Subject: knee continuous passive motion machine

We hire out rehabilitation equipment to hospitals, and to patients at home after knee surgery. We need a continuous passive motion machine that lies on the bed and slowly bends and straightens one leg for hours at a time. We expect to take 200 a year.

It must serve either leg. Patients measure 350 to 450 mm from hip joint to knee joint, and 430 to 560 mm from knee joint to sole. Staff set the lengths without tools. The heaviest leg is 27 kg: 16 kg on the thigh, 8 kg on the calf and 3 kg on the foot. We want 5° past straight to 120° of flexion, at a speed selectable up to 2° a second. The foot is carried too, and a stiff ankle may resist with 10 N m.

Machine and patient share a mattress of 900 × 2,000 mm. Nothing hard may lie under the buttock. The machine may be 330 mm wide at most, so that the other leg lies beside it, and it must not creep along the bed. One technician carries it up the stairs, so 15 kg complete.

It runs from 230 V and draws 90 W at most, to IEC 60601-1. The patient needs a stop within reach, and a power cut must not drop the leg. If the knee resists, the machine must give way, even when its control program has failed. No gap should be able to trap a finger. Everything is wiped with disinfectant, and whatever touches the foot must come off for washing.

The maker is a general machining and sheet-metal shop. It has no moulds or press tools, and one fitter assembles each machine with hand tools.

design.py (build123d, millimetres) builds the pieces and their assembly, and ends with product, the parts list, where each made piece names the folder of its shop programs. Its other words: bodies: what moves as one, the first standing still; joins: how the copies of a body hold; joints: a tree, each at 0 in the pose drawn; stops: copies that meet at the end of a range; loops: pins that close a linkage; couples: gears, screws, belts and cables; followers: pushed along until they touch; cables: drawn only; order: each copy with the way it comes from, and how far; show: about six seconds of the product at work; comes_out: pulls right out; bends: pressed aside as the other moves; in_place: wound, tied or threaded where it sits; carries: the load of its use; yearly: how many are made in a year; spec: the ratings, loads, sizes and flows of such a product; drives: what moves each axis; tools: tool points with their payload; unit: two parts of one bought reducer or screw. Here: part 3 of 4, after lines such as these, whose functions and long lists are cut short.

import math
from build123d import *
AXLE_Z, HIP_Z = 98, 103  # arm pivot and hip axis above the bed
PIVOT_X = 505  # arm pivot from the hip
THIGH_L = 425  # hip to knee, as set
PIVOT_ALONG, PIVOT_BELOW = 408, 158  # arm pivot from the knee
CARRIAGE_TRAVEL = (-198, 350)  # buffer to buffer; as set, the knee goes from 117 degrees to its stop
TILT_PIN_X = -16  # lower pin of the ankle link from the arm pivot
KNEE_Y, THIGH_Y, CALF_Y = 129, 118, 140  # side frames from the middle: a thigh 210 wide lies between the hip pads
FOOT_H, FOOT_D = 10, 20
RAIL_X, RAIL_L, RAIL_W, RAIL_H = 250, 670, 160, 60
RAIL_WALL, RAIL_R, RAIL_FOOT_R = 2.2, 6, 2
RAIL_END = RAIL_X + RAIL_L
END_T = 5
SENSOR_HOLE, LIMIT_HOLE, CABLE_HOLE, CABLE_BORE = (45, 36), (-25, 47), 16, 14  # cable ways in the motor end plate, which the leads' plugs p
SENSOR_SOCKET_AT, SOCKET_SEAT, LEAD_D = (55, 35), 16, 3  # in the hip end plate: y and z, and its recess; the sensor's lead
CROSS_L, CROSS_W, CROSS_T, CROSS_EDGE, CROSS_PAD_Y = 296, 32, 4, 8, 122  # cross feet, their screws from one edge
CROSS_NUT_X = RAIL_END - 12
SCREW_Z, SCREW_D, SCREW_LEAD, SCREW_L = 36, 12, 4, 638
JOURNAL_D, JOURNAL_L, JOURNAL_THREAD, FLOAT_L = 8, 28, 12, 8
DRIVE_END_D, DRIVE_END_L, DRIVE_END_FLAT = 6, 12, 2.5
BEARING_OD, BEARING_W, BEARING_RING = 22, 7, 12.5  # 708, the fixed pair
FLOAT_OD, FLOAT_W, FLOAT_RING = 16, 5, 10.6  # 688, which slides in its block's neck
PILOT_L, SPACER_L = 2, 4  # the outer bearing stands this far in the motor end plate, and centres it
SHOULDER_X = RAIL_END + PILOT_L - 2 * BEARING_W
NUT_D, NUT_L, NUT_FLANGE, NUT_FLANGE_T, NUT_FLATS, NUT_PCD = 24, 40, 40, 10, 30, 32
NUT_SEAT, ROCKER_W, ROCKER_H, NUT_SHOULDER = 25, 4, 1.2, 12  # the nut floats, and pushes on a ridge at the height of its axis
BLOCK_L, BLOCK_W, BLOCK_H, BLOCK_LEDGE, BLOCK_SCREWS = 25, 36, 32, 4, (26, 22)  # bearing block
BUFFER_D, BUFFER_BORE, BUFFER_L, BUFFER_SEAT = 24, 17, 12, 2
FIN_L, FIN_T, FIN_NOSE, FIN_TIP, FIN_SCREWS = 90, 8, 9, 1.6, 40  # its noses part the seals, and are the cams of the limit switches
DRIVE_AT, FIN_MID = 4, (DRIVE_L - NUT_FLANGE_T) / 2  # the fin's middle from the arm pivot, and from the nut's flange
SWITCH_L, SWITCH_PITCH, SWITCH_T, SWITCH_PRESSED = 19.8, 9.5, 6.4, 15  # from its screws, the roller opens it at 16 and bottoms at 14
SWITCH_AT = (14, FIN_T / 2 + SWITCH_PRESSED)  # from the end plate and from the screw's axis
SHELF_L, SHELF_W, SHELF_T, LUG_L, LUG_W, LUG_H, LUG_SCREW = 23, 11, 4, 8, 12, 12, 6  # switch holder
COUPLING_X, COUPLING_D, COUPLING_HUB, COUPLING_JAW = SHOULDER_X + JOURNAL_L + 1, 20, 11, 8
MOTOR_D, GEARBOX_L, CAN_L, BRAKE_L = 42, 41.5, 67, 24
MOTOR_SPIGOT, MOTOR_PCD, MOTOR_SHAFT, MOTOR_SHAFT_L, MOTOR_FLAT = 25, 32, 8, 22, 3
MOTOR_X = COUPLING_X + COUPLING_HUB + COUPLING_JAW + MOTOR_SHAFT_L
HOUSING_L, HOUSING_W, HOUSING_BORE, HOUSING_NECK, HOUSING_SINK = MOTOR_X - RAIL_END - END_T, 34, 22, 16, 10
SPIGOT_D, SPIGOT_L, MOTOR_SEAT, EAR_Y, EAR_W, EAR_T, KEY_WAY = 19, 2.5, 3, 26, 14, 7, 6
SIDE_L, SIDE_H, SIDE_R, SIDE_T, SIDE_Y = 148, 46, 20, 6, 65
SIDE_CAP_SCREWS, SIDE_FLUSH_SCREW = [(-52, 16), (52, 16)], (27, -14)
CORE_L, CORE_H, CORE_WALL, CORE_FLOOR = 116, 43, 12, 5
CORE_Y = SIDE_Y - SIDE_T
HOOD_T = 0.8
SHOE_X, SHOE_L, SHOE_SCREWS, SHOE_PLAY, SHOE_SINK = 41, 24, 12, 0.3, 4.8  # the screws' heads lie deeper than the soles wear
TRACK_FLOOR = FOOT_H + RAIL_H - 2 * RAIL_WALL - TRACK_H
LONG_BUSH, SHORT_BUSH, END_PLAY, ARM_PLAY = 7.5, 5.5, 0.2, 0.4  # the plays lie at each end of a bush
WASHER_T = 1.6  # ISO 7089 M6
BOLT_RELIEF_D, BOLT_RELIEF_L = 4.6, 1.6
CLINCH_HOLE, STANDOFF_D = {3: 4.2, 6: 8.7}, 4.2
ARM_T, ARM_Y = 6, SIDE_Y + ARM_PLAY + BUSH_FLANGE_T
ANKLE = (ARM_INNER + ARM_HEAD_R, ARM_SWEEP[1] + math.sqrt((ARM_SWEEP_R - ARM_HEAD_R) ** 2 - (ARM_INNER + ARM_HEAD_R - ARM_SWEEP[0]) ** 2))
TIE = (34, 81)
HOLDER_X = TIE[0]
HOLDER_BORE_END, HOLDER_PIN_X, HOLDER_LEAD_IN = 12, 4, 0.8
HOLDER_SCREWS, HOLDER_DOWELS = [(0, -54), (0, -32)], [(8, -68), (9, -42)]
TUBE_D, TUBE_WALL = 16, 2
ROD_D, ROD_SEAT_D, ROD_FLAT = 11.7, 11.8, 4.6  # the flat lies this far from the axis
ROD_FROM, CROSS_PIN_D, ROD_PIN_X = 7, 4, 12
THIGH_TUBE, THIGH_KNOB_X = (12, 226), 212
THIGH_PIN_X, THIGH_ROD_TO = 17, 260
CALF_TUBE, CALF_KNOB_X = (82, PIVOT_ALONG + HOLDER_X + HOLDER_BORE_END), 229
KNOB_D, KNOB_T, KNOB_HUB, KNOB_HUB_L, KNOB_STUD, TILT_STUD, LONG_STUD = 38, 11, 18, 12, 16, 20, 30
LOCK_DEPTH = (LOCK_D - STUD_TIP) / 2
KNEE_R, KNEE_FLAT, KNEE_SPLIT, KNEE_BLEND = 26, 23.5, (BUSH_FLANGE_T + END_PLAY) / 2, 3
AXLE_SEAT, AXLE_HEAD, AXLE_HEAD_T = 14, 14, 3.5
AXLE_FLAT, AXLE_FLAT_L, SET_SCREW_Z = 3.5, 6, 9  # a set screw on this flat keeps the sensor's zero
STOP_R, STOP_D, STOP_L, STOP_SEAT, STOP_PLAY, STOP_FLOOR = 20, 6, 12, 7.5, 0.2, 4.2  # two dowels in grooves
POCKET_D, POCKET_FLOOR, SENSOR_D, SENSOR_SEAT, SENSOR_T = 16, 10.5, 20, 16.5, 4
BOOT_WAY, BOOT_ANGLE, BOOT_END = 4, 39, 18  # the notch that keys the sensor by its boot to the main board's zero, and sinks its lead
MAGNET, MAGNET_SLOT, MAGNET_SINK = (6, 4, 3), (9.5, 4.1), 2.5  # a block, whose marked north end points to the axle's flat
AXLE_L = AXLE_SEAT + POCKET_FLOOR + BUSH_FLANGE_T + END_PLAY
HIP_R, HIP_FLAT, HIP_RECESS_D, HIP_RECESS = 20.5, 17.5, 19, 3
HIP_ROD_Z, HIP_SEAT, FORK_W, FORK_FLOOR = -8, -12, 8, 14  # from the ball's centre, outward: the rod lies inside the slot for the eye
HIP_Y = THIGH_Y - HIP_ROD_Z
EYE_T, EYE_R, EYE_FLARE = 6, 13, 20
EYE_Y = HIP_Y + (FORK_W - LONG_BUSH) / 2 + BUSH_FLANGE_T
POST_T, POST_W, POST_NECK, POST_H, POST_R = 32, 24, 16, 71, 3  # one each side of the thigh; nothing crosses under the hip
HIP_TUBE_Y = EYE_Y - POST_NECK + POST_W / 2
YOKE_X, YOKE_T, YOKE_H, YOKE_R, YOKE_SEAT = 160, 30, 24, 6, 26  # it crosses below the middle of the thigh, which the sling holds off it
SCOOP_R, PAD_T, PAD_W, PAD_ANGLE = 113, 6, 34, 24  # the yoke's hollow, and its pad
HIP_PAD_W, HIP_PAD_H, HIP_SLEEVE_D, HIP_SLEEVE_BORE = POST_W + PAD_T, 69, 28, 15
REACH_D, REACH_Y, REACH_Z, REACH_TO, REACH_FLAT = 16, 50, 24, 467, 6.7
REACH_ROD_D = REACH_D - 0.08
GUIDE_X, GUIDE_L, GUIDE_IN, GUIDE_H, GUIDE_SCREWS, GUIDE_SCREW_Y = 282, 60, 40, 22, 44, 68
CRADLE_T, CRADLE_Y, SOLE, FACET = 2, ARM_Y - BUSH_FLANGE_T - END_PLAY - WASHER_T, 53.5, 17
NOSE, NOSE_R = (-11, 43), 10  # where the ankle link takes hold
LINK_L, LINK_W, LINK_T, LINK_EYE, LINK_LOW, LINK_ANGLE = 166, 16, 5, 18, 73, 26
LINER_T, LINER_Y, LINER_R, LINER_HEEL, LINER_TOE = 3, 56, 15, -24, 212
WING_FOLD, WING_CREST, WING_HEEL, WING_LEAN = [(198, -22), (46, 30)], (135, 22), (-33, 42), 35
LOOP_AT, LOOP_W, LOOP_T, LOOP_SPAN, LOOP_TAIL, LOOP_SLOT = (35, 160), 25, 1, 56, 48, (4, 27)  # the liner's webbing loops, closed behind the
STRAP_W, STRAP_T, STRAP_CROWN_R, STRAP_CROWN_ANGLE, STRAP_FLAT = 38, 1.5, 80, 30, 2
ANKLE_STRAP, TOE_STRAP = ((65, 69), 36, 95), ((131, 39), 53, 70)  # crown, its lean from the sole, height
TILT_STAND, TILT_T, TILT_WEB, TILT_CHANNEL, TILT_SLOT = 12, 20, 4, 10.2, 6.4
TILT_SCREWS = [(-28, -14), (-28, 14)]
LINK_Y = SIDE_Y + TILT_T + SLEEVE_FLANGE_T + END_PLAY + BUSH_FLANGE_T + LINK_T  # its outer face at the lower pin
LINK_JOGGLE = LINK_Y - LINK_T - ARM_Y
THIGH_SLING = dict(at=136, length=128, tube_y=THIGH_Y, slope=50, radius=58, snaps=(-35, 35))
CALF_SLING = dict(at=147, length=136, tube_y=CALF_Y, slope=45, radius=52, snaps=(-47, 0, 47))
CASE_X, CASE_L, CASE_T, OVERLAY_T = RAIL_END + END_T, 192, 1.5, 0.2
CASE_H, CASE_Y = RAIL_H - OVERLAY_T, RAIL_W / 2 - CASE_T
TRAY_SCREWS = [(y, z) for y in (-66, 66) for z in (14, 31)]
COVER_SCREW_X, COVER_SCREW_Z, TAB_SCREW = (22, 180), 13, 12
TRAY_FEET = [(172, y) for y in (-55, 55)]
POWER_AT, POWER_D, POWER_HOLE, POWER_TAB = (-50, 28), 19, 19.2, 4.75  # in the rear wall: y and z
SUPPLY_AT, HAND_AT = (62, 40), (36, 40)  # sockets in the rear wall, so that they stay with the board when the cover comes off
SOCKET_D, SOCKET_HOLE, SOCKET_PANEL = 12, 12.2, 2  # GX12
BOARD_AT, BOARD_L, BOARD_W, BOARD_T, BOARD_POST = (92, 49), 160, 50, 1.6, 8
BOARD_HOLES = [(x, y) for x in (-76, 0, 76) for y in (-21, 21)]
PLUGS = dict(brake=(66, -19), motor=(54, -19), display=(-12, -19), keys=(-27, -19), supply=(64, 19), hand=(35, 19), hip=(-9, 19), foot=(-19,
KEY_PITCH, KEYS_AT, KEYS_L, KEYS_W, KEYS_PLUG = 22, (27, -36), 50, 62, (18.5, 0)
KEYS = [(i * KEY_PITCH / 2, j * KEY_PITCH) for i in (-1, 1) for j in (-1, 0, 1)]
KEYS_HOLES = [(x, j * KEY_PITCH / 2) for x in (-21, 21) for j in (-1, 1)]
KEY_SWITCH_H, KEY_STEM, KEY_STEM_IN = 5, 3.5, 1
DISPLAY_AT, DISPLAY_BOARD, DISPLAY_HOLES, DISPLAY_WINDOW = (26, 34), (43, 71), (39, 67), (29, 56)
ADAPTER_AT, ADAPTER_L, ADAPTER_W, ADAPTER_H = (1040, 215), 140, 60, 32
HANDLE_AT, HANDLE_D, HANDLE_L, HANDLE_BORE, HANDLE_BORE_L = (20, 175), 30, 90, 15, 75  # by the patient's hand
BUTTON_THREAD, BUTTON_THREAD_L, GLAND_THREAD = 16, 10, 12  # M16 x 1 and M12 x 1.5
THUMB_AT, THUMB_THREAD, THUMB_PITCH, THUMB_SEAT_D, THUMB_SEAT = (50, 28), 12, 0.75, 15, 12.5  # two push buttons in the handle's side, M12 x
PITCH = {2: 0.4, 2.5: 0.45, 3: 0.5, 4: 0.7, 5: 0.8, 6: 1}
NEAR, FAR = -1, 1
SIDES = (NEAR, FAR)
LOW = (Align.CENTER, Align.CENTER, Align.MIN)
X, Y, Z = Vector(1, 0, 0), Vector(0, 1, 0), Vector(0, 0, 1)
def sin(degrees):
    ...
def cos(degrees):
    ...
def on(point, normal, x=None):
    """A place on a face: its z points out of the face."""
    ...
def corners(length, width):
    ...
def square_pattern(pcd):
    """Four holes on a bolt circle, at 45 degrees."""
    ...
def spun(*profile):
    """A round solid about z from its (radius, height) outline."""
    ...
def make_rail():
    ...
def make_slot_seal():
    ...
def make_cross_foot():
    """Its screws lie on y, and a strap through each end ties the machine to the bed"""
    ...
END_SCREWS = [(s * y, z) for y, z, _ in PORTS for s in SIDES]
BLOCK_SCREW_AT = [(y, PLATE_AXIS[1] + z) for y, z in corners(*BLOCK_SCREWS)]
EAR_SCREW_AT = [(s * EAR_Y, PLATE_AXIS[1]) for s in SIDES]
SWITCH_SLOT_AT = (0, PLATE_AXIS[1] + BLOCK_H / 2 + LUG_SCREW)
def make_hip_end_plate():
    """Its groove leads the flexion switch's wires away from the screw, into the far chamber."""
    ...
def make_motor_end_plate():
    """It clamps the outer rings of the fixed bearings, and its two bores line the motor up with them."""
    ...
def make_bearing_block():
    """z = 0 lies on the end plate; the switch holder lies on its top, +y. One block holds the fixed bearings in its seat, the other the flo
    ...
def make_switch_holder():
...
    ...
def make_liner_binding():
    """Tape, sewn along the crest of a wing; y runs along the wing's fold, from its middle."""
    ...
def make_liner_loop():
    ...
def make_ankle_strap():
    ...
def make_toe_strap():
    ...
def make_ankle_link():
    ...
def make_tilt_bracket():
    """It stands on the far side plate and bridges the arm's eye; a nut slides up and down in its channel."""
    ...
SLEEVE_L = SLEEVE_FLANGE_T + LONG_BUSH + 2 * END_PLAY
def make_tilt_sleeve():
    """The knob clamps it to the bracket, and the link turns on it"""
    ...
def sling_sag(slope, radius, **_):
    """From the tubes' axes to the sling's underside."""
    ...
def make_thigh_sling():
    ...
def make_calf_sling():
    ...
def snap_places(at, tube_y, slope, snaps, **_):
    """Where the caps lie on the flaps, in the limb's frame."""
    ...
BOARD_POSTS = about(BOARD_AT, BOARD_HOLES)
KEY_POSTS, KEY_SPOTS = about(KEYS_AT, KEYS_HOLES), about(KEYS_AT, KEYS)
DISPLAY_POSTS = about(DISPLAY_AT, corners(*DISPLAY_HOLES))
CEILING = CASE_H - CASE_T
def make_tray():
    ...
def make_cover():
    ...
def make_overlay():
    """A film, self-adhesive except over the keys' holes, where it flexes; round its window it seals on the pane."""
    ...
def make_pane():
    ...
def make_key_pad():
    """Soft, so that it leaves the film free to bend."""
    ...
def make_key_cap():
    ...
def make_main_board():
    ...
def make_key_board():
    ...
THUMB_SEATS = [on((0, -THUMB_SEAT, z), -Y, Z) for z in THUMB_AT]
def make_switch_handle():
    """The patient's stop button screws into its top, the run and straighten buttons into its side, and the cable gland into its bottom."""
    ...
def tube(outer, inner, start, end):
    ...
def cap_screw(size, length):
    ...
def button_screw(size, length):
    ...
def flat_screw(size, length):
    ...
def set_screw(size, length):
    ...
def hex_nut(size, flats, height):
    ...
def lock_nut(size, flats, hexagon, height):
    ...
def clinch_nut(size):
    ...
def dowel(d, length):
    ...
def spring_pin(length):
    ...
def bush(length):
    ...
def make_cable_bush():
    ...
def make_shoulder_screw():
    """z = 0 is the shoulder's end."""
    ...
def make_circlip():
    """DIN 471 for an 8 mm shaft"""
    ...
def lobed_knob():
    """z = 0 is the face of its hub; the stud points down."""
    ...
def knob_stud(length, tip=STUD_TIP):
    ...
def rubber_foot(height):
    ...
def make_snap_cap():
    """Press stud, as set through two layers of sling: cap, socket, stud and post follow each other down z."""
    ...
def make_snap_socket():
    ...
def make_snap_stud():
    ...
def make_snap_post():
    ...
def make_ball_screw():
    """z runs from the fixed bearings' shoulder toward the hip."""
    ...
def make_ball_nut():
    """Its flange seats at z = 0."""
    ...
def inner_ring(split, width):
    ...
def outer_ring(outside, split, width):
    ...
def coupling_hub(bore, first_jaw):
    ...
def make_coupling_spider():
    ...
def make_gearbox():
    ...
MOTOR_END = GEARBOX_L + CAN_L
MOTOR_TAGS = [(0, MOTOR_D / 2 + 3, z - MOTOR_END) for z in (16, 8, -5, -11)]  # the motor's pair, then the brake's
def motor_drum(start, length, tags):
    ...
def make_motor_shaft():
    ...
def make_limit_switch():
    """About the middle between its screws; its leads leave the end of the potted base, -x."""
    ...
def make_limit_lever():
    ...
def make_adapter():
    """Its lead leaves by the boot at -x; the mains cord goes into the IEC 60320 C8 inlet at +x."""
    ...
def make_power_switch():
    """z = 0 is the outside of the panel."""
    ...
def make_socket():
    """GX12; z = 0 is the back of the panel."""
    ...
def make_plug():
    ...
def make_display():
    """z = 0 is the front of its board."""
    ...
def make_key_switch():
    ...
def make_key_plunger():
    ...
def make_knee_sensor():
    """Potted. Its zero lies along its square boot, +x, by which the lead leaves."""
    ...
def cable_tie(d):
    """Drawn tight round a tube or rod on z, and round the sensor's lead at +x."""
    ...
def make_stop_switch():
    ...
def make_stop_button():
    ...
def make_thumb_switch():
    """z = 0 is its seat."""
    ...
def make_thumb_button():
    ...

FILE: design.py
def make_gland():
    with BuildPart() as gland:
        add(spun((2.5, -8), (GLAND_THREAD / 2, -8), (GLAND_THREAD / 2, 5.5), (8.3, 5.5), (8.3, 17), (6, 22), (2.5, 22)))
        add(hex_nut(5, 15, 3.5))
    return gland.part


# ================================================================ the pose: a slider-crank, and the four-bar of the ankle
def facing(a, b, opposite):
    """The angle between two sides of a triangle."""
    return math.degrees(math.acos((a * a + b * b - opposite * opposite) / (2 * a * b)))


def slope_of(vector):
    return math.degrees(math.atan2(vector.Z, vector.X))


def raised(point, angle):
    return Pos(point) * Rot(0, -angle, 0)


def linkage(pivot_x):
    """Frames of thigh, calf, foot and link for a place of the carriage."""
    hip, pivot, crank, nose = Z * HIP_Z, Vector(pivot_x, 0, AXLE_Z), Vector(PIVOT_ALONG, 0, -PIVOT_BELOW), Vector(NOSE[0], 0, NOSE[1])
    thigh = raised(hip, slope_of(pivot - hip) + facing(THIGH_L, (pivot - hip).length, crank.length))
    knee = (thigh * Pos(THIGH_L, 0, 0)).position
    calf = raised(knee, slope_of(pivot - knee) - slope_of(crank))
    ankle, pin = (calf * Pos(crank) * Pos(ANKLE[0], 0, ANKLE[1])).position, pivot + X * TILT_PIN_X
    link = raised(pin, slope_of(ankle - pin) + facing(LINK_L, (ankle - pin).length, nose.length))
    return thigh, calf, raised(ankle, slope_of((link * Pos(LINK_L, 0, 0)).position - ankle) - slope_of(nose)), link


HIP, CALF, FOOT, LINK = linkage(PIVOT_X)
THIGH = HIP * Pos(THIGH_L, 0, 0) * Rot(0, 0, 180)
ARMS = CALF * Pos(PIVOT_ALONG, 0, -PIVOT_BELOW)
CARRIAGE, BRACKET, RAIL, CASE = Pos(PIVOT_X, 0, AXLE_Z), Pos(0, 0, HIP_Z), Pos(RAIL_X, 0, FOOT_H), Pos(CASE_X, 0, FOOT_H)


def beside(frame, s, y, spot=(0, 0)):
    """A place on the near or far side of a frame, looking outward."""
    return frame * on((spot[0], s * y, spot[1]), s * Y, -s * X)


def both(frame, y, spots=((0, 0),)):
    return [beside(frame, s, y, spot) for s in SIDES for spot in spots]


def each(frames, spots, z=0):
    return [frame * Pos(x, y, z) for frame in frames for x, y in spots]


def up(z):
    return Pos(0, 0, z)


def down(z=0):
    return Pos(0, 0, z) * Rot(180, 0, 0)


def on_screw(x, way=X):
    """On the ball screw's axis, y up."""
    return on((x, 0, SCREW_Z), way, Z.cross(way))


def turning(x, way):
    """On the ball screw's axis, with flats and set screws on top."""
    return on((x, 0, SCREW_Z), way, Z)


def strap_place(crown, lean, _):
    return FOOT * on((crown[0], 0, crown[1]), (cos(lean), 0, sin(lean)), -Y) * up(-STRAP_T)


def binding_place(s):
    """On the outside of a wing's top, where its bend ends."""
    toe, instep = [Vector(x, s * LINER_Y, z) for x, z in WING_FOLD]
    fold_start = on((toe + instep) / 2, s * Y, (toe - instep).cross(Y)) * Pos(-WING_BEND / 2, 0, 0)
    return FOOT * fold_start * up(-2 * LINER_T) * Rot(0, WING_LEAN, 0) * up(2 * LINER_T)


END_PLATES = [on((RAIL_X, 0, FOOT_H), -X, -Y), on((RAIL_END, 0, FOOT_H), X, Y)]
BLOCKS = [on_screw(RAIL_X), on_screw(RAIL_END, -X)]
SWITCH_HOLDERS = [block * on((0, BLOCK_H / 2, 0), Y, Z) for block in BLOCKS]
SWITCHES = [holder * Pos(*SWITCH_AT, SHELF_T + SWITCH_T / 2) * down() for holder in SWITCH_HOLDERS]

BEARINGS = [on_screw(SHOULDER_X - SCREW_L, -X), on_screw(SHOULDER_X), on_screw(SHOULDER_X + BEARING_W)]
LOCK_NUT = BEARINGS[2] * up(BEARING_W + SPACER_L)
DRIVE = on_screw(PIVOT_X + DRIVE_AT + FIN_MID, -X)
NUT_SCREWS = each([DRIVE], square_pattern(NUT_PCD))
HOUSING, MOTOR = on_screw(CASE_X), on_screw(MOTOR_X, -X)
HUBS = [turning(COUPLING_X, X), turning(COUPLING_X + 2 * COUPLING_HUB + COUPLING_JAW, -X)]
GUIDES = [on((GUIDE_X, s * REACH_Y, REACH_Z), s * X, s * Y) for s in SIDES]
YOKE = on((YOKE_X - YOKE_T / 2, 0, REACH_Z), X, Y)
POSTS = [on((0, s * HIP_TUBE_Y, FOOT_H), Z, s * X) for s in SIDES]
HIP_TUBES = [Pos(0, s * HIP_TUBE_Y, REACH_Z) for s in SIDES]
CROSS_FEET = [Pos(x, 0, FOOT_H - CROSS_T) * Rot(0, 0, turn) for x, turn in ((GUIDE_X + GUIDE_SCREWS / 2, 0), (CROSS_NUT_X, 180))]
CROSS_SCREWS = each(CROSS_FEET, [(0, s * GUIDE_SCREW_Y) for s in SIDES])
FEET = POSTS + each([CASE], TRAY_FEET)
HIP_BALLS = [HIP * on((0, s * HIP_Y, 0), s * Y, X) for s in SIDES]
THIGH_TUBES = [THIGH * Pos(0, -s * THIGH_Y, 0) for s in SIDES]
CALF_TUBES = [CALF * Pos(0, s * CALF_Y, 0) for s in SIDES]
THIGH_HALVES = [THIGH * on((0, -s * KNEE_Y, 0), s * Y, X) for s in SIDES]
CALF_HALVES = [CALF * on((0, s * KNEE_Y, 0), s * Y, X) for s in SIDES]
AXLES = [half * down(AXLE_SEAT) for half in CALF_HALVES]
SENSOR = THIGH_HALVES[1] * Location((0, 0, SENSOR_SEAT), BOOT_ANGLE)
HOLDERS = both(ARMS, ARM_Y + ARM_T, [(HOLDER_X, PIVOT_BELOW)])
BOSSES = [t * Pos(x, 0, 0) * down() for tubes, x in ((THIGH_TUBES, THIGH_KNOB_X), (CALF_TUBES, CALF_KNOB_X)) for t in tubes]
TILT = CARRIAGE * on((0, SIDE_Y, 0), Y, X)
TILT_PIN = TILT * Pos(TILT_PIN_X, 0, TILT_T)
TILT_KNOB = TILT_PIN * up(SLEEVE_L + WASHER_T)
KNOBS = [boss * up(ROD_FLAT - LOCK_DEPTH + KNOB_STUD) for boss in BOSSES]
REACH_KNOBS = both(Pos(GUIDE_X, 0, REACH_Z), REACH_Y + REACH_FLAT - LOCK_DEPTH + LONG_STUD)
SNAPS = [THIGH * p for p in snap_places(**THIGH_SLING)] + [CALF * p for p in snap_places(**CALF_SLING)]
CRADLE = FOOT * on((0, 0, -SOLE), Z, -Y)
CHEEK_EYES = both(FOOT, CRADLE_Y) + [beside(FOOT, FAR, CRADLE_Y, NOSE)]
LINK_PLACE = LINK * on((0, LINK_Y, 0), -Y, X)
COVER_SCREWS = both(CASE, RAIL_W / 2, [(x, COVER_SCREW_Z) for x in COVER_SCREW_X]) + [CASE * Pos(CASE_L - TAB_SCREW, 0, CASE_H)]
ADAPTER = Pos(*ADAPTER_AT, 0) * Rot(0, 0, 180)
POWER = CASE * on((CASE_L, *POWER_AT), X, Y)
SUPPLY_SOCKET, HAND_SOCKET = (CASE * on((CASE_L - CASE_T, *spot), X, Y) for spot in (SUPPLY_AT, HAND_AT))
SENSOR_SOCKET = END_PLATES[0] * Pos(-SENSOR_SOCKET_AT[0], SENSOR_SOCKET_AT[1], END_T - SOCKET_PANEL)
THIGH_TIES = [THIGH_TUBES[1] * on((x, 0, 0), X, -Y) for x in (58, 221)]
HIP_TIE, ROD_TIE = HIP * on((38, THIGH_Y, 0), -X, Y), on((YOKE_X + 24, REACH_Y, REACH_Z), X, Y)
SLEEVE_TIES = [HIP_TUBES[1] * on((x, 0, 0), -X, Y) for x in (35, 130)]
BOARD = CASE * Pos(*BOARD_AT, BOARD_POST)
KEY_BOARD = CASE * Pos(*KEYS_AT, CASE_H - BOARD_POST - BOARD_T)
KEY_PLACES = each([KEY_BOARD], KEYS, BOARD_T)
DISPLAY = CASE * Pos(*DISPLAY_AT, CASE_H - BOARD_POST)
HANDLE = on((HANDLE_AT[0] + HANDLE_L, HANDLE_AT[1], HANDLE_D / 2), -X, Y)
THUMBS = [HANDLE * seat for seat in THUMB_SEATS]

if __name__ == "__main__":
    seal, block, buffer, shoe, guide, eye, ball = make_slot_seal(), make_bearing_block(), make_buffer(), make_shoe(), make_rod_guide(), make_hip_eye(), make_hip_ball()
    reach_rod, thigh_rod, calf_rod, thigh_tube, calf_tube, boss = make_reach_rod(), make_thigh_rod(), make_calf_rod(), make_thigh_tube(), make_calf_tube(), make_knob_boss()
    thigh_half, calf_half, knee_axle, knee_cap, key_cap = make_thigh_knee_half(), make_calf_knee_half(), make_knee_axle(), make_knee_cap(), make_key_cap()
    hip_axle, arm_bolt, ankle_bolt, knob, cross_foot, loop = make_hip_axle(), make_arm_bolt(), make_ankle_bolt(), lobed_knob(), make_cross_foot(), make_liner_loop()
    switch_holder, post, hip_tube, hip_sleeve, hip_pad, binding = make_switch_holder(), make_hip_post(), make_hip_tube(), make_hip_sleeve(), make_hip_pad(), make_liner_binding()
    key_pad, m6_washer = make_key_pad(), tube(12, 6.4, 0, WASHER_T)
    assembly = Compound(children=[
        RAIL * make_rail(),  # Rail-1
        *[RAIL * on((RAIL_L / 2, 0, RAIL_H - RAIL_WALL), s * X, s * Y) * seal for s in SIDES],  # Slot seal
        END_PLATES[0] * make_hip_end_plate(),  # Hip end plate-1
        END_PLATES[1] * make_motor_end_plate(),  # Motor end plate-1
        *[p * flat_screw(4, 16) for p in each(END_PLATES, END_SCREWS, END_T)],  # End plate screw
        *[p * make_cable_bush() for p in each(END_PLATES[1:], [SENSOR_HOLE, LIMIT_HOLE], END_T)],  # Cable bush
        *[p * guide for p in GUIDES],  # Rod guide
        *[Pos(GUIDE_X - GUIDE_SCREWS / 2, s * GUIDE_SCREW_Y, FOOT_H) * down() * button_screw(6, 12) for s in SIDES],  # Guide screw
        *[p * cross_foot for p in CROSS_FEET],  # Cross foot
        *[p * down() * button_screw(6, 16) for p in CROSS_SCREWS],  # Cross foot screw
        *[p * up(CROSS_T + RAIL_WALL) * clinch_nut(6) for p in CROSS_SCREWS[2:]],  # Foot nut
        *[p * rubber_foot(FOOT_H - CROSS_T) for p in each(CROSS_FEET, [(CROSS_W / 2 - CROSS_EDGE, s * CROSS_PAD_Y) for s in SIDES])],  # Cross foot pad
        *[p * rubber_foot(FOOT_H) for p in FEET],  # Rubber foot
        *[p * knob for p in REACH_KNOBS],  # Reach knob
        *[p * knob_stud(LONG_STUD) for p in REACH_KNOBS],  # Reach knob stud
        *[p * block for p in BLOCKS],  # Bearing block
        *[p * flat_screw(4, 12) for p in each(END_PLATES, BLOCK_SCREW_AT, END_T)],  # Block screw
        *[p * up(BLOCK_L - BUFFER_SEAT) * buffer for p in BLOCKS],  # Buffer
        *[p * switch_holder for p in SWITCH_HOLDERS],  # Switch holder
        *[p * tube(9, 4.3, 0, 0.8) for p in each(END_PLATES, [SWITCH_SLOT_AT], END_T)],  # Setting washer
        *[p * button_screw(4, 12) for p in each(END_PLATES, [SWITCH_SLOT_AT], END_T + 0.8)],  # Setting screw
        *[p * make_limit_switch() for p in SWITCHES],  # Limit switch
        *[p * make_limit_lever() for p in SWITCHES],  # Limit lever
        *[p * down() * cap_screw(2, 10) for p in each(SWITCHES, [(s * SWITCH_PITCH / 2, 0) for s in SIDES], -SWITCH_T / 2)],  # Switch screw
        turning(SHOULDER_X, -X) * make_ball_screw(),  # Ball screw-1
        DRIVE * make_ball_nut(),  # Ball nut-1
        *[p * down(ROCKER_H) * make_shoulder_screw() for p in NUT_SCREWS],  # Ball nut screw
        *[p * down(-NUT_FLANGE_T) * tube(9, 4.3, 0, 0.5) for p in NUT_SCREWS],  # Ball nut washer
        BEARINGS[0] * inner_ring(FLOAT_RING, FLOAT_W),  # Floating inner ring-1
        BEARINGS[0] * outer_ring(FLOAT_OD, FLOAT_RING, FLOAT_W),  # Floating outer ring-1
        BEARINGS[0] * up(FLOAT_W) * make_circlip(),  # Circlip-1
        *[p * inner_ring(BEARING_RING, BEARING_W) for p in BEARINGS[1:]],  # Fixed inner ring
        *[p * outer_ring(BEARING_OD, BEARING_RING, BEARING_W) for p in BEARINGS[1:]],  # Fixed outer ring
        LOCK_NUT * up(-SPACER_L) * make_bearing_spacer(),  # Bearing spacer-1
        LOCK_NUT * lock_nut(8, 13, 6.8, 9.2),  # Bearing nut-1
        HUBS[0] * coupling_hub(DRIVE_END_D, 0),  # Screw hub-1
        HUBS[0] * up(COUPLING_HUB) * make_coupling_spider(),  # Coupling spider-1
        HUBS[1] * coupling_hub(MOTOR_SHAFT, 90),  # Motor hub-1
        *[p * on((flat + 6, 0, COUPLING_HUB / 2), X) * set_screw(4, 6) for p, flat in zip(HUBS, (DRIVE_END_FLAT, MOTOR_FLAT))],  # Hub screw
        MOTOR * make_gearbox(),  # Gearbox-1
        MOTOR * motor_drum(GEARBOX_L, CAN_L, MOTOR_TAGS[:2]),  # Motor-1
        MOTOR * motor_drum(MOTOR_END, BRAKE_L, MOTOR_TAGS[2:]),  # Motor brake-1
        turning(MOTOR_X, -X) * make_motor_shaft(),  # Motor shaft-1
        HOUSING * make_motor_housing(),  # Motor housing-1
        *[p * down() * cap_screw(4, 50) for p in each([HOUSING], square_pattern(MOTOR_PCD), HOUSING_SINK)],  # Motor screw
        *[p * cap_screw(4, 12) for p in each(END_PLATES[1:], EAR_SCREW_AT, END_T + EAR_T)],  # Housing screw
        DRIVE * make_drive_block(),  # Drive block-1
        CARRIAGE * Pos(DRIVE_AT, 0, -CORE_H / 2 - 7) * dowel(4, 12),  # Fin dowel-1
        *[CARRIAGE * Pos(DRIVE_AT + s * FIN_SCREWS / 2, 0, CORE_FLOOR - CORE_H / 2) * cap_screw(4, 12) for s in SIDES],  # Fin screw
        CARRIAGE * make_carriage_core(),  # Carriage core-1
        CARRIAGE * up(SIDE_H / 2 - HOOD_T) * make_carriage_hood(),  # Carriage hood-1
        beside(CARRIAGE, NEAR, CORE_Y) * make_near_side_plate(),  # Near side plate-1
        beside(CARRIAGE, FAR, CORE_Y) * make_far_side_plate(),  # Far side plate-1
        *[p * cap_screw(4, 12) for p in both(CARRIAGE, SIDE_Y - 4, SIDE_CAP_SCREWS)],  # Side plate screw
        *[p * flat_screw(4, 16) for p in both(CARRIAGE, SIDE_Y, [SIDE_FLUSH_SCREW])],  # Flush screw
        *[p * shoe for p in each([Pos(PIVOT_X, 0, TRACK_FLOOR)], SHOE_AT)],  # Shoe
        *[p * down(SHOE_SINK) * cap_screw(4, 25) for p in each([Pos(PIVOT_X, 0, TRACK_FLOOR)], SHOE_SCREW_AT)],  # Shoe screw
        *[p * arm_bolt for p in both(CARRIAGE, CORE_Y)],  # Arm bolt
        TILT * make_tilt_bracket(),  # Tilt bracket-1
        *[p * cap_screw(4, 30) for p in each([TILT], TILT_SCREWS, TILT_T - 4.5)],  # Tilt bracket screw
        TILT_PIN * down(-TILT_WEB) * Rot(0, 0, 90) * hex_nut(6, 10, 5.2),  # Tilt nut-1
        TILT_KNOB * knob,  # Tilt knob-1
        TILT_KNOB * knob_stud(TILT_STUD, 4.8),  # Tilt knob stud-1
        TILT_PIN * make_tilt_sleeve(),  # Tilt sleeve-1
        LINK_PLACE * make_ankle_link(),  # Ankle link-1
        *[p * bush(LONG_BUSH) for p in (LINK_PLACE * up(LINK_T), LINK_PLACE * Pos(LINK_L, 0, LINK_JOGGLE + LINK_T))],  # Link bush
        YOKE * make_hip_yoke(),  # Hip yoke-1
        on((YOKE_X, 0, REACH_Z), Z, Y) * make_yoke_pad(),  # Yoke pad-1
        *[on((0, s * REACH_Y, REACH_Z), -s * Y, X) * reach_rod for s in SIDES],  # Reach rod
        *[Pos(YOKE_X, s * REACH_Y, REACH_Z + 10) * spring_pin(20) for s in SIDES],  # Reach pin
        *[p * hip_tube for p in HIP_TUBES],  # Hip tube
        *[p * on((0, 0, 0), X) * hip_sleeve for p in HIP_TUBES],  # Hip sleeve
        *[p * spring_pin(24) for p in each(HIP_TUBES, [(0, 0), (YOKE_X, 0)], 12)],  # Hip tube pin
        *[p * post for p in POSTS],  # Hip post
        *[on(((HIP_PAD_W - POST_T) / 2, s * (HIP_TUBE_Y - POST_W / 2), FOOT_H + POST_H / 2), -s * Y, X) * hip_pad for s in SIDES],  # Hip pad
        *[on((-POST_T / 2, s * (HIP_TUBE_Y - PAD_T / 2), FOOT_H + POST_H / 2), -X, Y) * hip_pad for s in SIDES],  # Hip pad
        *[p * eye for p in both(BRACKET, EYE_Y)],  # Hip eye
        *[p * cap_screw(4, 12) for p in both(BRACKET, EYE_Y + EYE_T - 4, EYE_SCREWS)],  # Eye screw
        *[p * down() * bush(LONG_BUSH) for p in both(BRACKET, EYE_Y)],  # Hip bush
        *[p * up(HIP_SEAT) * hip_axle for p in HIP_BALLS],  # Hip axle
        *[p * down(-HIP_FLAT) * flat_screw(5, 16) for p in HIP_BALLS],  # Hip screw
        *[p * ball for p in HIP_BALLS],  # Hip ball
        *[HIP * Pos(0, s * THIGH_Y, 0) * thigh_rod for s in SIDES],  # Thigh rod
        *[p * on((ROD_PIN_X, 12, HIP_ROD_Z), Y) * spring_pin(24) for p in HIP_BALLS],  # Hip pin
        *[p * thigh_tube for p in THIGH_TUBES],  # Thigh tube
        *[p * calf_tube for p in CALF_TUBES],  # Calf tube
        *[p * boss for p in BOSSES],  # Knob boss
        *[p * knob for p in KNOBS],  # Knob
        *[p * knob_stud(KNOB_STUD) for p in KNOBS],  # Knob stud
        THIGH * on((THIGH_SLING["at"], 0, -BAND_SAG), Z, Y) * make_thigh_band(),  # Thigh band-1
        *[p * thigh_half for p in THIGH_HALVES],  # Thigh knee half
        *[p * Pos(THIGH_PIN_X, 0, 21) * spring_pin(20) for p in THIGH_HALVES],  # Thigh pin
        *[p * end * bush(SHORT_BUSH) for p in THIGH_HALVES for end in (down(KNEE_SPLIT), up(POCKET_FLOOR))],  # Knee bush
        *[half * Pos(*spot, KNEE_SPLIT + STOP_SEAT) * down() * dowel(STOP_D, STOP_L) for s, half in zip(SIDES, THIGH_HALVES) for spot in stop_places(-s)],  # Stop dowel
        *[p * up(KNEE_FLAT - KNEE_CAP_T) * knee_cap for p in THIGH_HALVES],  # Knee cap
        SENSOR * make_knee_sensor(),  # Knee sensor-1
        *[p * cable_tie(TUBE_D) for p in THIGH_TIES],  # Thigh cable tie
        HIP_TIE * cable_tie(ROD_D),  # Hip cable tie-1
        *[p * cable_tie(HIP_SLEEVE_D) for p in SLEEVE_TIES],  # Sleeve cable tie
        ROD_TIE * cable_tie(REACH_ROD_D),  # Rod cable tie-1
        *[p * calf_half for p in CALF_HALVES],  # Calf knee half
        *[p * knee_axle for p in AXLES],  # Knee axle
        AXLES[1] * up(AXLE_L + AXLE_HEAD_T - MAGNET_SINK) * Box(*MAGNET, align=LOW),  # Sensor magnet-1
        *[p * up(KNEE_FLAT) * flat_screw(5, 20) for p in CALF_HALVES],  # Knee screw
        *[p * on((-AXLE_FLAT - 20, 0, SET_SCREW_Z), -X) * set_screw(4, 20) for p in CALF_HALVES],  # Axle set screw
        *[p * calf_rod for p in CALF_TUBES],  # Calf rod
        *[p * Pos(ROD_PIN_X, 0, 20) * spring_pin(18) for p in CALF_HALVES],  # Calf pin
        HOLDERS[0] * make_near_tube_holder(),  # Near tube holder-1
        HOLDERS[1] * make_far_tube_holder(),  # Far tube holder-1
        *[p * spring_pin(20) for p in both(ARMS, CALF_Y + 9.5, on_arm([(HOLDER_PIN_X, 0)]))],  # Holder pin
        *[p * down() * flat_screw(6, 20) for p in both(ARMS, ARM_Y, on_arm(HOLDER_SCREWS))],  # Holder screw
        *[p * dowel(5, 16) for p in both(ARMS, ARM_Y, on_arm(HOLDER_DOWELS))],  # Holder dowel
        beside(ARMS, NEAR, ARM_Y) * make_near_arm(),  # Near arm-1
        beside(ARMS, FAR, ARM_Y) * make_far_arm(),  # Far arm-1
        *[p * down() * bush(LONG_BUSH) for p in both(ARMS, ARM_Y, [(0, 0), ANKLE])],  # Arm bush
        beside(ARMS, FAR, 0, TIE) * make_tie_bar(),  # Tie bar-1
        *[p * flat_screw(5, 16) for p in both(ARMS, ARM_Y + ARM_T, [TIE])],  # Tie screw
        *[p * cap_screw(3, 8) for p in both(ARMS, ARM_Y + ARM_T - 3, TIE_SCREW_AT)],  # Tie flange screw
        CRADLE * make_foot_cradle(),  # Foot cradle-1
        *[p * down(-CRADLE_T) * clinch_nut(6) for p in CHEEK_EYES],  # Cheek nut
        *[p * m6_washer for p in CHEEK_EYES + [TILT_PIN * up(SLEEVE_L)]],  # Pivot washer
        *[p * up(WASHER_T) * ankle_bolt for p in CHEEK_EYES],  # Ankle bolt
        CRADLE * up(CRADLE_T + LOOP_T) * make_foot_liner(),  # Foot liner-1
        *[binding_place(s) * binding for s in SIDES],  # Liner binding
        *[CRADLE * Pos(0, y, CRADLE_T) * loop for y in LOOP_AT],  # Liner loop
        strap_place(*ANKLE_STRAP) * make_ankle_strap(),  # Ankle strap-1
        strap_place(*TOE_STRAP) * make_toe_strap(),  # Toe strap-1
        THIGH * on((THIGH_SLING["at"], 0, -sling_sag(**THIGH_SLING)), Z, Y) * make_thigh_sling(),  # Thigh sling-1
        CALF * on((CALF_SLING["at"], 0, -sling_sag(**CALF_SLING)), Z, Y) * make_calf_sling(),  # Calf sling-1
        *[p * make_snap_cap() for p in SNAPS],  # Snap cap
        *[p * make_snap_socket() for p in SNAPS],  # Snap socket
        *[p * make_snap_stud() for p in SNAPS],  # Snap stud
        *[p * make_snap_post() for p in SNAPS],  # Snap post
        CASE * make_tray(),  # Tray-1
        *[CASE * on((CASE_T, y, z), X) * button_screw(4, 6) for y, z in TRAY_SCREWS],  # Tray screw
        CASE * on((CASE_L / 2, 0, CEILING), Z, -Y) * make_cover(),  # Cover-1
        *[p * button_screw(3, 6) for p in COVER_SCREWS],  # Cover screw
        *[p * down(-2 * CASE_T) * clinch_nut(3) for p in COVER_SCREWS],  # Cover nut
        CASE * up(CASE_H) * make_overlay(),  # Overlay-1
        CASE * Pos(*DISPLAY_AT, CEILING) * make_pane(),  # Pane-1
        *[p * key_pad for p in each([CASE], KEY_SPOTS, CASE_H + OVERLAY_T)],  # Key pad
        ADAPTER * make_adapter(),  # Power supply-1
        POWER * make_power_switch(),  # Power switch-1
        POWER * tube(14.5, 0, -1, 2),  # Power button-1
        POWER * down(-CASE_T) * hex_nut(POWER_D, 22, 3),  # Power switch nut-1
        BOARD * make_main_board(),  # Main board-1
        KEY_BOARD * make_key_board(),  # Key board-1
        *[p * tube(STANDOFF_D, 3, 0, BOARD_POST) for p in each([CASE], BOARD_POSTS) + [q * down() for q in each([CASE], KEY_POSTS, CASE_H)]],  # Board standoff
        *[p * button_screw(3, 6) for p in each([BOARD], BOARD_HOLES, BOARD_T) + [q * down() for q in each([KEY_BOARD], KEYS_HOLES)]],  # Board screw
        *[p * make_key_switch() for p in KEY_PLACES],  # Key switch
        *[p * make_key_plunger() for p in KEY_PLACES],  # Key plunger
        *[p * up(KEY_SWITCH_H - KEY_STEM_IN) * key_cap for p in KEY_PLACES],  # Key cap
        DISPLAY * make_display(),  # Display-1
        *[p * down() * tube(STANDOFF_D, 2.5, 0, BOARD_POST) for p in each([CASE], DISPLAY_POSTS, CASE_H)],  # Display standoff

        *[p * down() * button_screw(2.5, 6) for p in each([DISPLAY], corners(*DISPLAY_HOLES), -BOARD_T)],  # Display screw
        SUPPLY_SOCKET * make_socket(),  # Supply socket-1
        HAND_SOCKET * make_socket(),  # Hand switch socket-1
        SENSOR_SOCKET * make_socket(),  # Sensor socket-1
        *[p * hex_nut(SOCKET_D, 14, 2) for p in (SUPPLY_SOCKET * up(CASE_T), HAND_SOCKET * up(CASE_T), SENSOR_SOCKET * up(SOCKET_PANEL))],  # Socket nut
        SUPPLY_SOCKET * up(1) * make_plug(),  # Supply plug-1
        HAND_SOCKET * up(1) * make_plug(),  # Hand switch plug-1
        SENSOR_SOCKET * up(1) * make_plug(),  # Sensor plug-1
        HANDLE * make_switch_handle(),  # Switch handle-1
        HANDLE * up(HANDLE_L) * make_stop_switch(),  # Stop switch-1
        HANDLE * up(HANDLE_L) * make_stop_button(),  # Stop button-1
        *[p * make_thumb_switch() for p in THUMBS],  # Thumb switch
        THUMBS[0] * make_thumb_button(),  # Run button-1
        THUMBS[1] * make_thumb_button(),  # Straighten button-1
        HANDLE * down() * make_gland(),  # Handle gland-1
    ])


# ================================================================ product
def n(name, *numbers):
    """Copies of a piece: the first so many, or from one number to another."""
    first, last = (1, *numbers)[-2:]
    return [f"{name}-{i}" for i in range(first, last + 1)]


def xyz(place, *spot):
    return [round(v, 3) for v in (place * Pos(*spot) if spot else place).position]


def way(place, vector):
    return [round(v, 6) for v in (place * Pos(vector)).position - place.position]


def made(folder, material, finish, *threads, **more):
    return {"folder": folder, "material": material, "finish": finish, **({"threads": list(threads)} if threads else {}), **more}


def bought(name, material, finish, grams, *threads, **more):
    return {"bought": name, "material": material, "finish": finish, "grams": grams, **({"threads": list(threads)} if threads else {}), **more}


def standard(name, finish=None):
    return {"bought": name, **({"finish": finish} if finish else {})}


def thread(male, d, start, end, pitch=None):
    return {"male": male, "d": d, "pitch": pitch or PITCH[d], "from": list(start), "to": list(end)}


def bolt_thread(name):
    return thread(True, 6, (0, 0, -BOLT_RELIEF_L), (0, 0, -BOLTS[name][1]))


def joined(kind, copies, hosts):
    """Each host takes an equal share of the copies, in order."""
    return [[copy, hosts[i * len(hosts) // len(copies)], kind] for i, copy in enumerate(copies)]


def put(copies, place=Location(), vector=Z, travel=30):
    return {"put": copies if isinstance(copies, list) else [copies], "from": way(place, vector), "travel": travel}


def first(*copies):
    return {"put": list(copies)}


def sides(near, far, travel=30, inward=False):
    """From outside on the near and the far side, or from the middle."""
    return [put(copies, vector=Y * (-s if inward else s), travel=travel) for copies, s in ((near, NEAR), (far, FAR))]


def pair(name, count, travel=30, inward=False, start=1):
    middle = start + count // 2
    return sides(n(name, start, middle - 1), n(name, middle, start + count - 1), travel, inward)


def group(name, *steps):
    return {"group": name, "steps": list(steps)}


def swing(turn):
    """The range that the carriage's travel gives a hinge, from the frames of the linkage."""
    angles = [turn(*[slope_of(frame.x_axis.direction) for frame in linkage(PIVOT_X + travel)]) for travel in (0, *CARRIAGE_TRAVEL)]
    return sorted(round(a - angles[0], 2) for a in angles[1:])


def hinge(name, parent, body, place, **more):
    return {"name": name, "type": "hinge", "on": parent, "moves": body, "at": xyz(place), "axis": [0, -1, 0], **more}


def slide(name, parent, body, place, vector, travel, **more):
    return {"name": name, "type": "slide", "on": parent, "moves": body, "at": xyz(place), "axis": way(place, vector), "range": list(travel), **more}


def loosened(setting):
    """This setting's knobs are backed off, and the other settings stay."""
    return {name: value for name, value in {**SETTINGS, **LOOSE}.items() if (setting in name) == (name in LOOSE)}


def stops(joint, travel, low, high=None):
    return [{"joint": joint, "at": at, "between": between} for at, between in zip(travel, (low, high or low))]


def lead(d, colour, *points):
    """A cable through (body, frame, place, heading); without a heading it runs on toward the next place."""
    spots = [Vector(xyz(frame, *spot)) for _, frame, spot, _ in points]
    headings = [way(frame, heading) if heading else list(spots[i + 1] - spots[i - 1]) for i, (_, frame, _, heading) in enumerate(points)]
    return {"d": d, "finish": f"{colour} plastic", "through": [[p[0], list(spot), [round(v, 3) for v in Vector(h).normalized()]] for p, spot, h in zip(points, spots, headings)]}


def at(frame, spot, heading=None, body="base"):
    return body, frame, tuple(spot), heading


def via(*spots):
    return [at(CASE, spot) for spot in spots]


def on_bed(*spots):
    return [at(Location(), spot) for spot in spots]


def plugged(name, pole=0):
    """Down into a socket of the main board."""
    x, y = PLUGS[name]
    return [at(BOARD, (x + pole, y, 14), -Z), at(BOARD, (x + pole, y, BOARD_T), -Z)]


def tied(tie, d, body, heading=Z):
    return at(tie, ((d + LEAD_D) / 2, 0, 0), heading, body)


def coiled(frame, start, end, radius, turns, *bodies):
    """Round the frame's x axis; each half goes with one of two bodies."""
    count = 4 * turns
    return [at(frame, (start + (end - start) * i / count, radius * cos(90 * i), radius * sin(90 * i)), None, bodies[2 * i > count]) for i in range(1, count)]


ALUMINIUM, EXTRUDED, SHEET, STEEL, STAINLESS, ACETAL = "aluminium 6061-T6", "aluminium 6063-T6", "aluminium 5052-H32", "mild steel S235", "stainless steel 303", "acetal (POM)"
GREY, JET, BLACK, WHITE, DARK_SCREW = "#3c3c44 anodised aluminium", "#1c1c20 anodised aluminium", "#1c1c20 paint", "white paint", "blackened steel"
BALL_SCREW = f"ball screw and nut {SCREW_D} x {SCREW_LEAD}, thread {SCREW_L} long, ends machined to order"
GEAR_MOTOR = "planetary gear motor 42 mm with spring brake, 24 V, 2.5 A, 300 rpm, 1 N m"
COUPLING, FIXED_BEARING = "jaw coupling 20 x 30, bores 6 and 8, 5 N m", "angular contact ball bearing 708, 8 x 22 x 7"
LIMIT_SWITCH, KEY_SWITCH = "sealed microswitch 20 x 15 x 6.4 with leads, roller lever 20, 2 mm overtravel, IP67, normally closed, 2 A", "tactile switch 6 x 6 x 5, surface mount, 1.6 N"
SNAP, SCREEN = "press stud, 15 mm cap, nickel-plated brass, for 1.5 mm leather", "OLED display module 2.42 inch, 128 x 64, I2C, 5 V 60 mA"
POWER_SWITCH = "panel push button 19 mm, latching, flat, IP65, 5 A"
STOP_SWITCH = "emergency stop button 16 mm, latching, twist to release, positive-opening break contact, 3 A"
THUMB_SWITCH = "sealed miniature push button M12 x 0.75, 12 deep, momentary, IP67, 3 N, 0.2 A"
CONNECTORS, PLATED = [("Supply", 2, 5), ("Hand switch", 5, 3), ("Sensor", 4, 5)], "zinc alloy, nickel plated"  # pins and amperes: no plug fits another's socket
KNOB, REACH_KNOB = (f"lobed knob {KNOB_D}, M6 x {stud} stud with sharp, hardened cone point" for stud in (KNOB_STUD, LONG_STUD))
CLAMP_KNOB = f"lobed knob {KNOB_D}, M6 x {TILT_STUD} stud"
LONG, SHORT = (bought(f"flanged plain bush 8 x 10 x {length}, flange 15, plastic", "filled pa6 with solid lubricant", "dark grey plastic", 0.4) for length in (LONG_BUSH, SHORT_BUSH))
CABLE_TIE = bought("cable tie 2.5 x 140, nylon, 80 N", "pa66", "black plastic", 0.3, flexible=True)
PIN_18, PIN_20, PIN_24 = (bought(f"slotted spring pin ISO 8752 4 x {length}, heavy duty, 11.24 kN", "spring steel", "oiled spring steel", 0.06 * length) for length in (18, 20, 24))
THRUST = 1410  # N: 1 N m on a lead of 4 mm, at 90 percent
SETTINGS = {"hip reach": 0, "thigh length": 0, "calf length": 0, "foot tilt": 0}
LOCKS = [(f"{side} {setting} knob", body, piece, start + i, places[start + i - 1])  # joint, the body that it screws into, piece, copy, place
         for setting, body, piece, start, places in (("reach", "base", "Reach knob", 1, REACH_KNOBS), ("thigh", "thigh", "Knob", 1, KNOBS), ("calf", "calf", "Knob", 3, KNOBS)) for i, side in enumerate(("near", "far"))]
LOOSE = {name: round(360 * LOCK_DEPTH / PITCH[6]) for name, *_ in LOCKS}  # the studs are out of the pockets and ride on the flats
KNEE_RANGE = swing(lambda thigh, calf, foot, link: calf - thigh)
HAND_LEAD = [(1195, 40, 42), (1228, 75, 10), (1235, 160, 2.5), (1210, 255, 2.5), (1120, 285, 2.5), (500, 285, 2.5), (470, 255, 2.5), (500, 225, 2.5),
             (850, 225, 2.5), (878, 197, 2.5), (850, 170, 2.5), (340, 170, 2.5), (200, 175, 6)]  # 2.2 m, laid on the bed

product = {
    "name": "Knee continuous passive motion machine",
    "yearly": 200,
    "pieces": {
        "Rail": made("rail", EXTRUDED, "anodised aluminium"),
        "Slot seal": made("slot_seal", "rubber EPDM", "light grey rubber"),
        "Hip end plate": made("hip_end_plate", ALUMINIUM, "anodised aluminium"),
        "Motor end plate": made("motor_end_plate", ALUMINIUM, "anodised aluminium"),
        "Rod guide": made("rod_guide", EXTRUDED, "aluminium"),
        "Bearing block": made("bearing_block", ALUMINIUM, "aluminium"),
        "Switch holder": made("switch_holder", ALUMINIUM, "aluminium"),
        "Buffer": made("buffer", "TPU", "black rubber"),
        "Bearing spacer": made("bearing_spacer", STAINLESS, "stainless steel"),
        "Motor housing": made("motor_housing", ALUMINIUM, "aluminium"),
        "Cross foot": made("cross_foot", SHEET, JET),
        "Drive block": made("drive_block", ALUMINIUM, "aluminium"),
        "Carriage core": made("carriage_core", EXTRUDED, "aluminium", *[thread(False, 6, (0, s * CORE_Y, 0), (0, s * (CORE_Y - CORE_WALL), 0)) for s in SIDES]),
        "Carriage hood": made("carriage_hood", "stainless steel 304", "brushed stainless steel"),
        "Near side plate": made("near_side_plate", ALUMINIUM, GREY),
        "Far side plate": made("far_side_plate", ALUMINIUM, GREY),
        "Shoe": made("shoe", ACETAL, "black plastic"),
        "Hip axle": made("hip_axle", STAINLESS, "stainless steel"),
        # Pivot bolts and all screws on drive, carriage and frame go in with medium thread locker, which isn't drawn
        "Arm bolt": made("arm_bolt", STAINLESS, "stainless steel", bolt_thread("arm")),
        "Ankle bolt": made("ankle_bolt", STAINLESS, "stainless steel", bolt_thread("ankle")),
        "Tilt bracket": made("tilt_bracket", ALUMINIUM, GREY),
        "Tilt sleeve": made("tilt_sleeve", STAINLESS, "stainless steel"),
        "Ankle link": made("ankle_link", "structural steel S355", BLACK),
        "Hip yoke": made("hip_yoke", ALUMINIUM, GREY),
        "Yoke pad": made("yoke_pad", "foam", "black rubber"),
        "Hip tube": made("hip_tube", "structural steel S355", WHITE),
        "Hip sleeve": made("hip_sleeve", "foam", "black rubber"),
        "Hip post": made("hip_post", ALUMINIUM, JET),
        "Hip pad": made("hip_pad", "foam", "black rubber"),
        "Reach rod": made("reach_rod", "stainless steel 304", "stainless steel"),  # cold-drawn bar, ordered with 500 MPa yield
        "Hip eye": made("hip_eye", ALUMINIUM, JET),
        "Hip ball": made("hip_ball", ALUMINIUM, JET),
        "Thigh rod": made("thigh_rod", "steel C45", "chrome"),
        "Calf rod": made("calf_rod", "steel C45", "chrome"),
        "Thigh tube": made("thigh_tube", "structural steel S355", WHITE),
        "Calf tube": made("calf_tube", "alloy steel 42CrMo4", WHITE),  # it bears the thrust on the arms' lever; as tube this steel is sold as 25CrMo4
        "Knob boss": made("knob_boss", STEEL, WHITE),
        "Thigh band": made("thigh_band", "structural steel S355", WHITE),
        "Thigh knee half": made("thigh_knee_half", ALUMINIUM, JET),
        "Calf knee half": made("calf_knee_half", ALUMINIUM, JET),
        "Knee axle": made("knee_axle", STAINLESS, "stainless steel"),
        "Knee cap": made("knee_cap", ALUMINIUM, JET),
        "Near tube holder": made("near_tube_holder", ALUMINIUM, GREY),
        "Far tube holder": made("far_tube_holder", ALUMINIUM, GREY),
        "Near arm": made("near_arm", ALUMINIUM, GREY),
        "Far arm": made("far_arm", ALUMINIUM, GREY),
        "Tie bar": made("tie_bar", ALUMINIUM, GREY),
        "Foot cradle": made("foot_cradle", SHEET, "#44444c paint"),
        "Foot liner": made("foot_liner", "fabric", "#24242e fabric"),  # foam between two layers of cloth
        "Liner binding": made("liner_binding", "fabric", "black fabric"),
        "Liner loop": made("liner_loop", "fabric", "black fabric"),
        "Ankle strap": made("ankle_strap", "fabric", "black fabric"),
        "Toe strap": made("toe_strap", "fabric", "black fabric"),
        "Thigh sling": made("thigh_sling", "leather", "#1a1a1e plastic"),  # both slings are wipe-clean leatherette
        "Calf sling": made("calf_sling", "leather", "#1a1a1e plastic"),
        "Tray": made("tray", SHEET, "aluminium"),
        "Cover": made("cover", SHEET, BLACK),
        "Overlay": made("overlay", "PC", "#eadcc0 plastic"),
        "Pane": made("pane", "PC", "clear"),
        "Key pad": made("key_pad", "rubber NBR", "#6b8a34 rubber"),
        "Key cap": made("key_cap", ACETAL, "white plastic"),
        "Main board": made("main_board", "FR4", "green"),
        "Key board": made("key_board", "FR4", "green"),
        "Switch handle": made("switch_handle", ACETAL, "yellow plastic"),
        "Ball screw": bought(BALL_SCREW, "bearing steel", "bright steel", 555, thread(True, SCREW_D, (0, 0, 0), (0, 0, SCREW_L), SCREW_LEAD), thread(True, JOURNAL_D, (0, 0, -JOURNAL_L), (0, 0, JOURNAL_THREAD - JOURNAL_L), 1)),
        "Ball nut": bought(BALL_SCREW, "bearing steel", "grey steel", 137, thread(False, SCREW_D, (0, 0, -NUT_FLANGE_T), (0, 0, NUT_L - NUT_FLANGE_T), SCREW_LEAD)),
        "Floating inner ring": standard("BEARING 688"),
        "Floating outer ring": standard("BEARING 688"),
        "Fixed inner ring": bought(FIXED_BEARING, "bearing steel", "steel", 4),
        "Fixed outer ring": bought(FIXED_BEARING, "bearing steel", "steel", 8),
        "Circlip": bought("shaft circlip DIN 471 8 x 0.8, groove 7.6 x 0.9", "spring steel", "blackened spring steel", 0.24, flexible=True),
        "Bearing nut": standard("ISO10511 M8x1"),
        "Screw hub": bought(COUPLING, "aluminium", "aluminium", 9, thread(False, 4, (COUPLING_D / 2, 0, COUPLING_HUB / 2), (DRIVE_END_D / 2, 0, COUPLING_HUB / 2))),
        "Motor hub": bought(COUPLING, "aluminium", "aluminium", 8, thread(False, 4, (COUPLING_D / 2, 0, COUPLING_HUB / 2), (MOTOR_SHAFT / 2, 0, COUPLING_HUB / 2))),
        "Coupling spider": bought(COUPLING, "TPU", "red plastic", 1.7),
        "Gearbox": bought(GEAR_MOTOR, "steel and zinc", "steel", 290, *[thread(False, 4, (x, y, 0), (x, y, -8)) for x, y in square_pattern(MOTOR_PCD)]),
        "Motor": bought(GEAR_MOTOR, "zinc steel", "zinc steel", 340),
        "Motor brake": bought(GEAR_MOTOR, "steel", "blackened steel", 150),
        "Motor shaft": bought(GEAR_MOTOR, "steel C45", "steel", 12),
        "Limit switch": bought(LIMIT_SWITCH, "pbt", "black plastic", 3),
        "Limit lever": bought(LIMIT_SWITCH, "stainless steel 301", "stainless steel", 0.3),
        "Ball nut screw": bought(f"shoulder screw 4 x {NUT_SHOULDER}, M3 x 7", "alloy steel", DARK_SCREW, 2.2, thread(True, 3, (0, 0, -1.5), (0, 0, -7))),
        "Rubber foot": standard("FOOT 20x10"),
        "Cross foot pad": standard("FOOT 20x6"),
        "Knob": bought(KNOB, "pa6, glass-filled", "black plastic", 13),
        "Knob stud": bought(KNOB, "zinc steel", "zinc steel", 6, thread(True, 6, (0, 0, 0), (0, 0, -KNOB_STUD))),
        "Tilt knob": bought(CLAMP_KNOB, "pa6, glass-filled", "black plastic", 13),
        "Tilt knob stud": bought(CLAMP_KNOB, "zinc steel", "zinc steel", 7, thread(True, 6, (0, 0, 0), (0, 0, -TILT_STUD))),
        "Reach knob": bought(REACH_KNOB, "pa6, glass-filled", "black plastic", 13),
        "Reach knob stud": bought(REACH_KNOB, "zinc steel", "zinc steel", 8, thread(True, 6, (0, 0, 0), (0, 0, -LONG_STUD))),
        "Hip bush": LONG, "Arm bush": LONG, "Link bush": LONG, "Knee bush": SHORT,
        "Reach pin": PIN_20, "Hip tube pin": PIN_24, "Hip pin": PIN_24, "Thigh pin": PIN_20, "Holder pin": PIN_20, "Calf pin": PIN_18,
        "Snap cap": bought(SNAP, "brass", "nickel", 0.7),
        "Snap socket": bought(SNAP, "brass", "nickel", 0.75),
        "Snap stud": bought(SNAP, "brass", "nickel", 0.6),
        "Snap post": bought(SNAP, "brass", "nickel", 0.45),
        "Knee sensor": bought("potted two-channel Hall angle sensor 20 x 4 with coiled polyurethane lead, 5 V 20 mA, 20 mV a degree, 0.3 degrees, outputs high on a broken wire", "epoxy", "black plastic", 3),
        "Sensor magnet": bought("neodymium block magnet 6 x 4 x 3, magnetised along its length, north end marked", "neodymium", "nickel", 0.54),
        "Thigh cable tie": CABLE_TIE, "Hip cable tie": CABLE_TIE, "Sleeve cable tie": CABLE_TIE, "Rod cable tie": CABLE_TIE,
        "Power supply": bought("medical desktop power adapter 100-240 V to 24 V 90 W, 3.75 A, class II, IEC 60601-1 2 x MOPP, IP22", "pc", "black plastic", 380),
        "Power switch": bought(POWER_SWITCH, "stainless steel 304", "stainless steel", 21.6, thread(True, POWER_D, (0, 0, 0), (0, 0, -16), 1)),
        "Power button": bought(POWER_SWITCH, "stainless steel 304", "stainless steel", 3.6),
        "Power switch nut": bought("panel nut M19 x 1", "brass, nickel plated", "nickel", 4.2, thread(False, POWER_D, (0, 0, 0), (0, 0, 3), 1)),
        "Cable bush": bought(f"cable bushing for a {CABLE_HOLE} mm hole, bore {CABLE_BORE}, push-in", "pa6", "black plastic", 0.35),
        "Key switch": bought(KEY_SWITCH, "pa6", "black plastic", 0.25),
        "Key plunger": bought(KEY_SWITCH, "pom", "grey plastic", 0.03),
        "Display": bought(SCREEN, "epoxy board with parts", "#8c8884 plastic", 24),
        **{f"{use} socket": bought(f"GX aviation connector, 12 mm panel socket, {pins} pins, 125 V, {amps} A", PLATED, "nickel", 6.2, thread(True, SOCKET_D, (0, 0, 0), (0, 0, 9.5), 1)) for use, pins, amps in CONNECTORS},
        "Socket nut": bought("panel nut M12 x 1", "brass, nickel plated", "nickel", 1, thread(False, SOCKET_D, (0, 0, 0), (0, 0, 2), 1)),
        **{f"{use} plug": bought(f"GX aviation plug GX12-{pins}, {pins} contacts, cable to 5 mm, 125 V, {amps} A", PLATED, "nickel", 12.6, thread(False, SOCKET_D, (0, 0, 3.5), (0, 0, 8.6), 1)) for use, pins, amps in CONNECTORS},
        "Stop switch": bought(STOP_SWITCH, "pa6", "black plastic", 8, thread(True, BUTTON_THREAD, (0, 0, 0), (0, 0, -BUTTON_THREAD_L), 1)),
        "Stop button": bought(STOP_SWITCH, "pc", "red plastic", 6),
        "Thumb switch": bought(THUMB_SWITCH, "pa6", "black plastic", 2.2, thread(True, THUMB_THREAD, (0, 0, 0), (0, 0, -9), THUMB_PITCH)),
        "Run button": bought(THUMB_SWITCH, "pa6", "green plastic", 0.3),
        "Straighten button": bought(THUMB_SWITCH, "pa6", "blue plastic", 0.3),
        "Handle gland": standard("GLAND M12"),
        **{name: standard(size, DARK_SCREW) for name, size in {"Side plate screw": "ISO4762 M4x12", "Tie flange screw": "ISO4762 M3x8", "Eye screw": "ISO4762 M4x12", "Tilt bracket screw": "ISO4762 M4x30", "Axle set screw": "ISO4026 M4x20", "Cover screw": "ISO7380 M3x6"}.items()},
        **{name: standard(size, "zinc steel") for name, size in {"Flush screw": "ISO10642 M4x16", "Knee screw": "ISO10642 M5x20", "Hip screw": "ISO10642 M5x16", "Tie screw": "ISO10642 M5x16"}.items()},
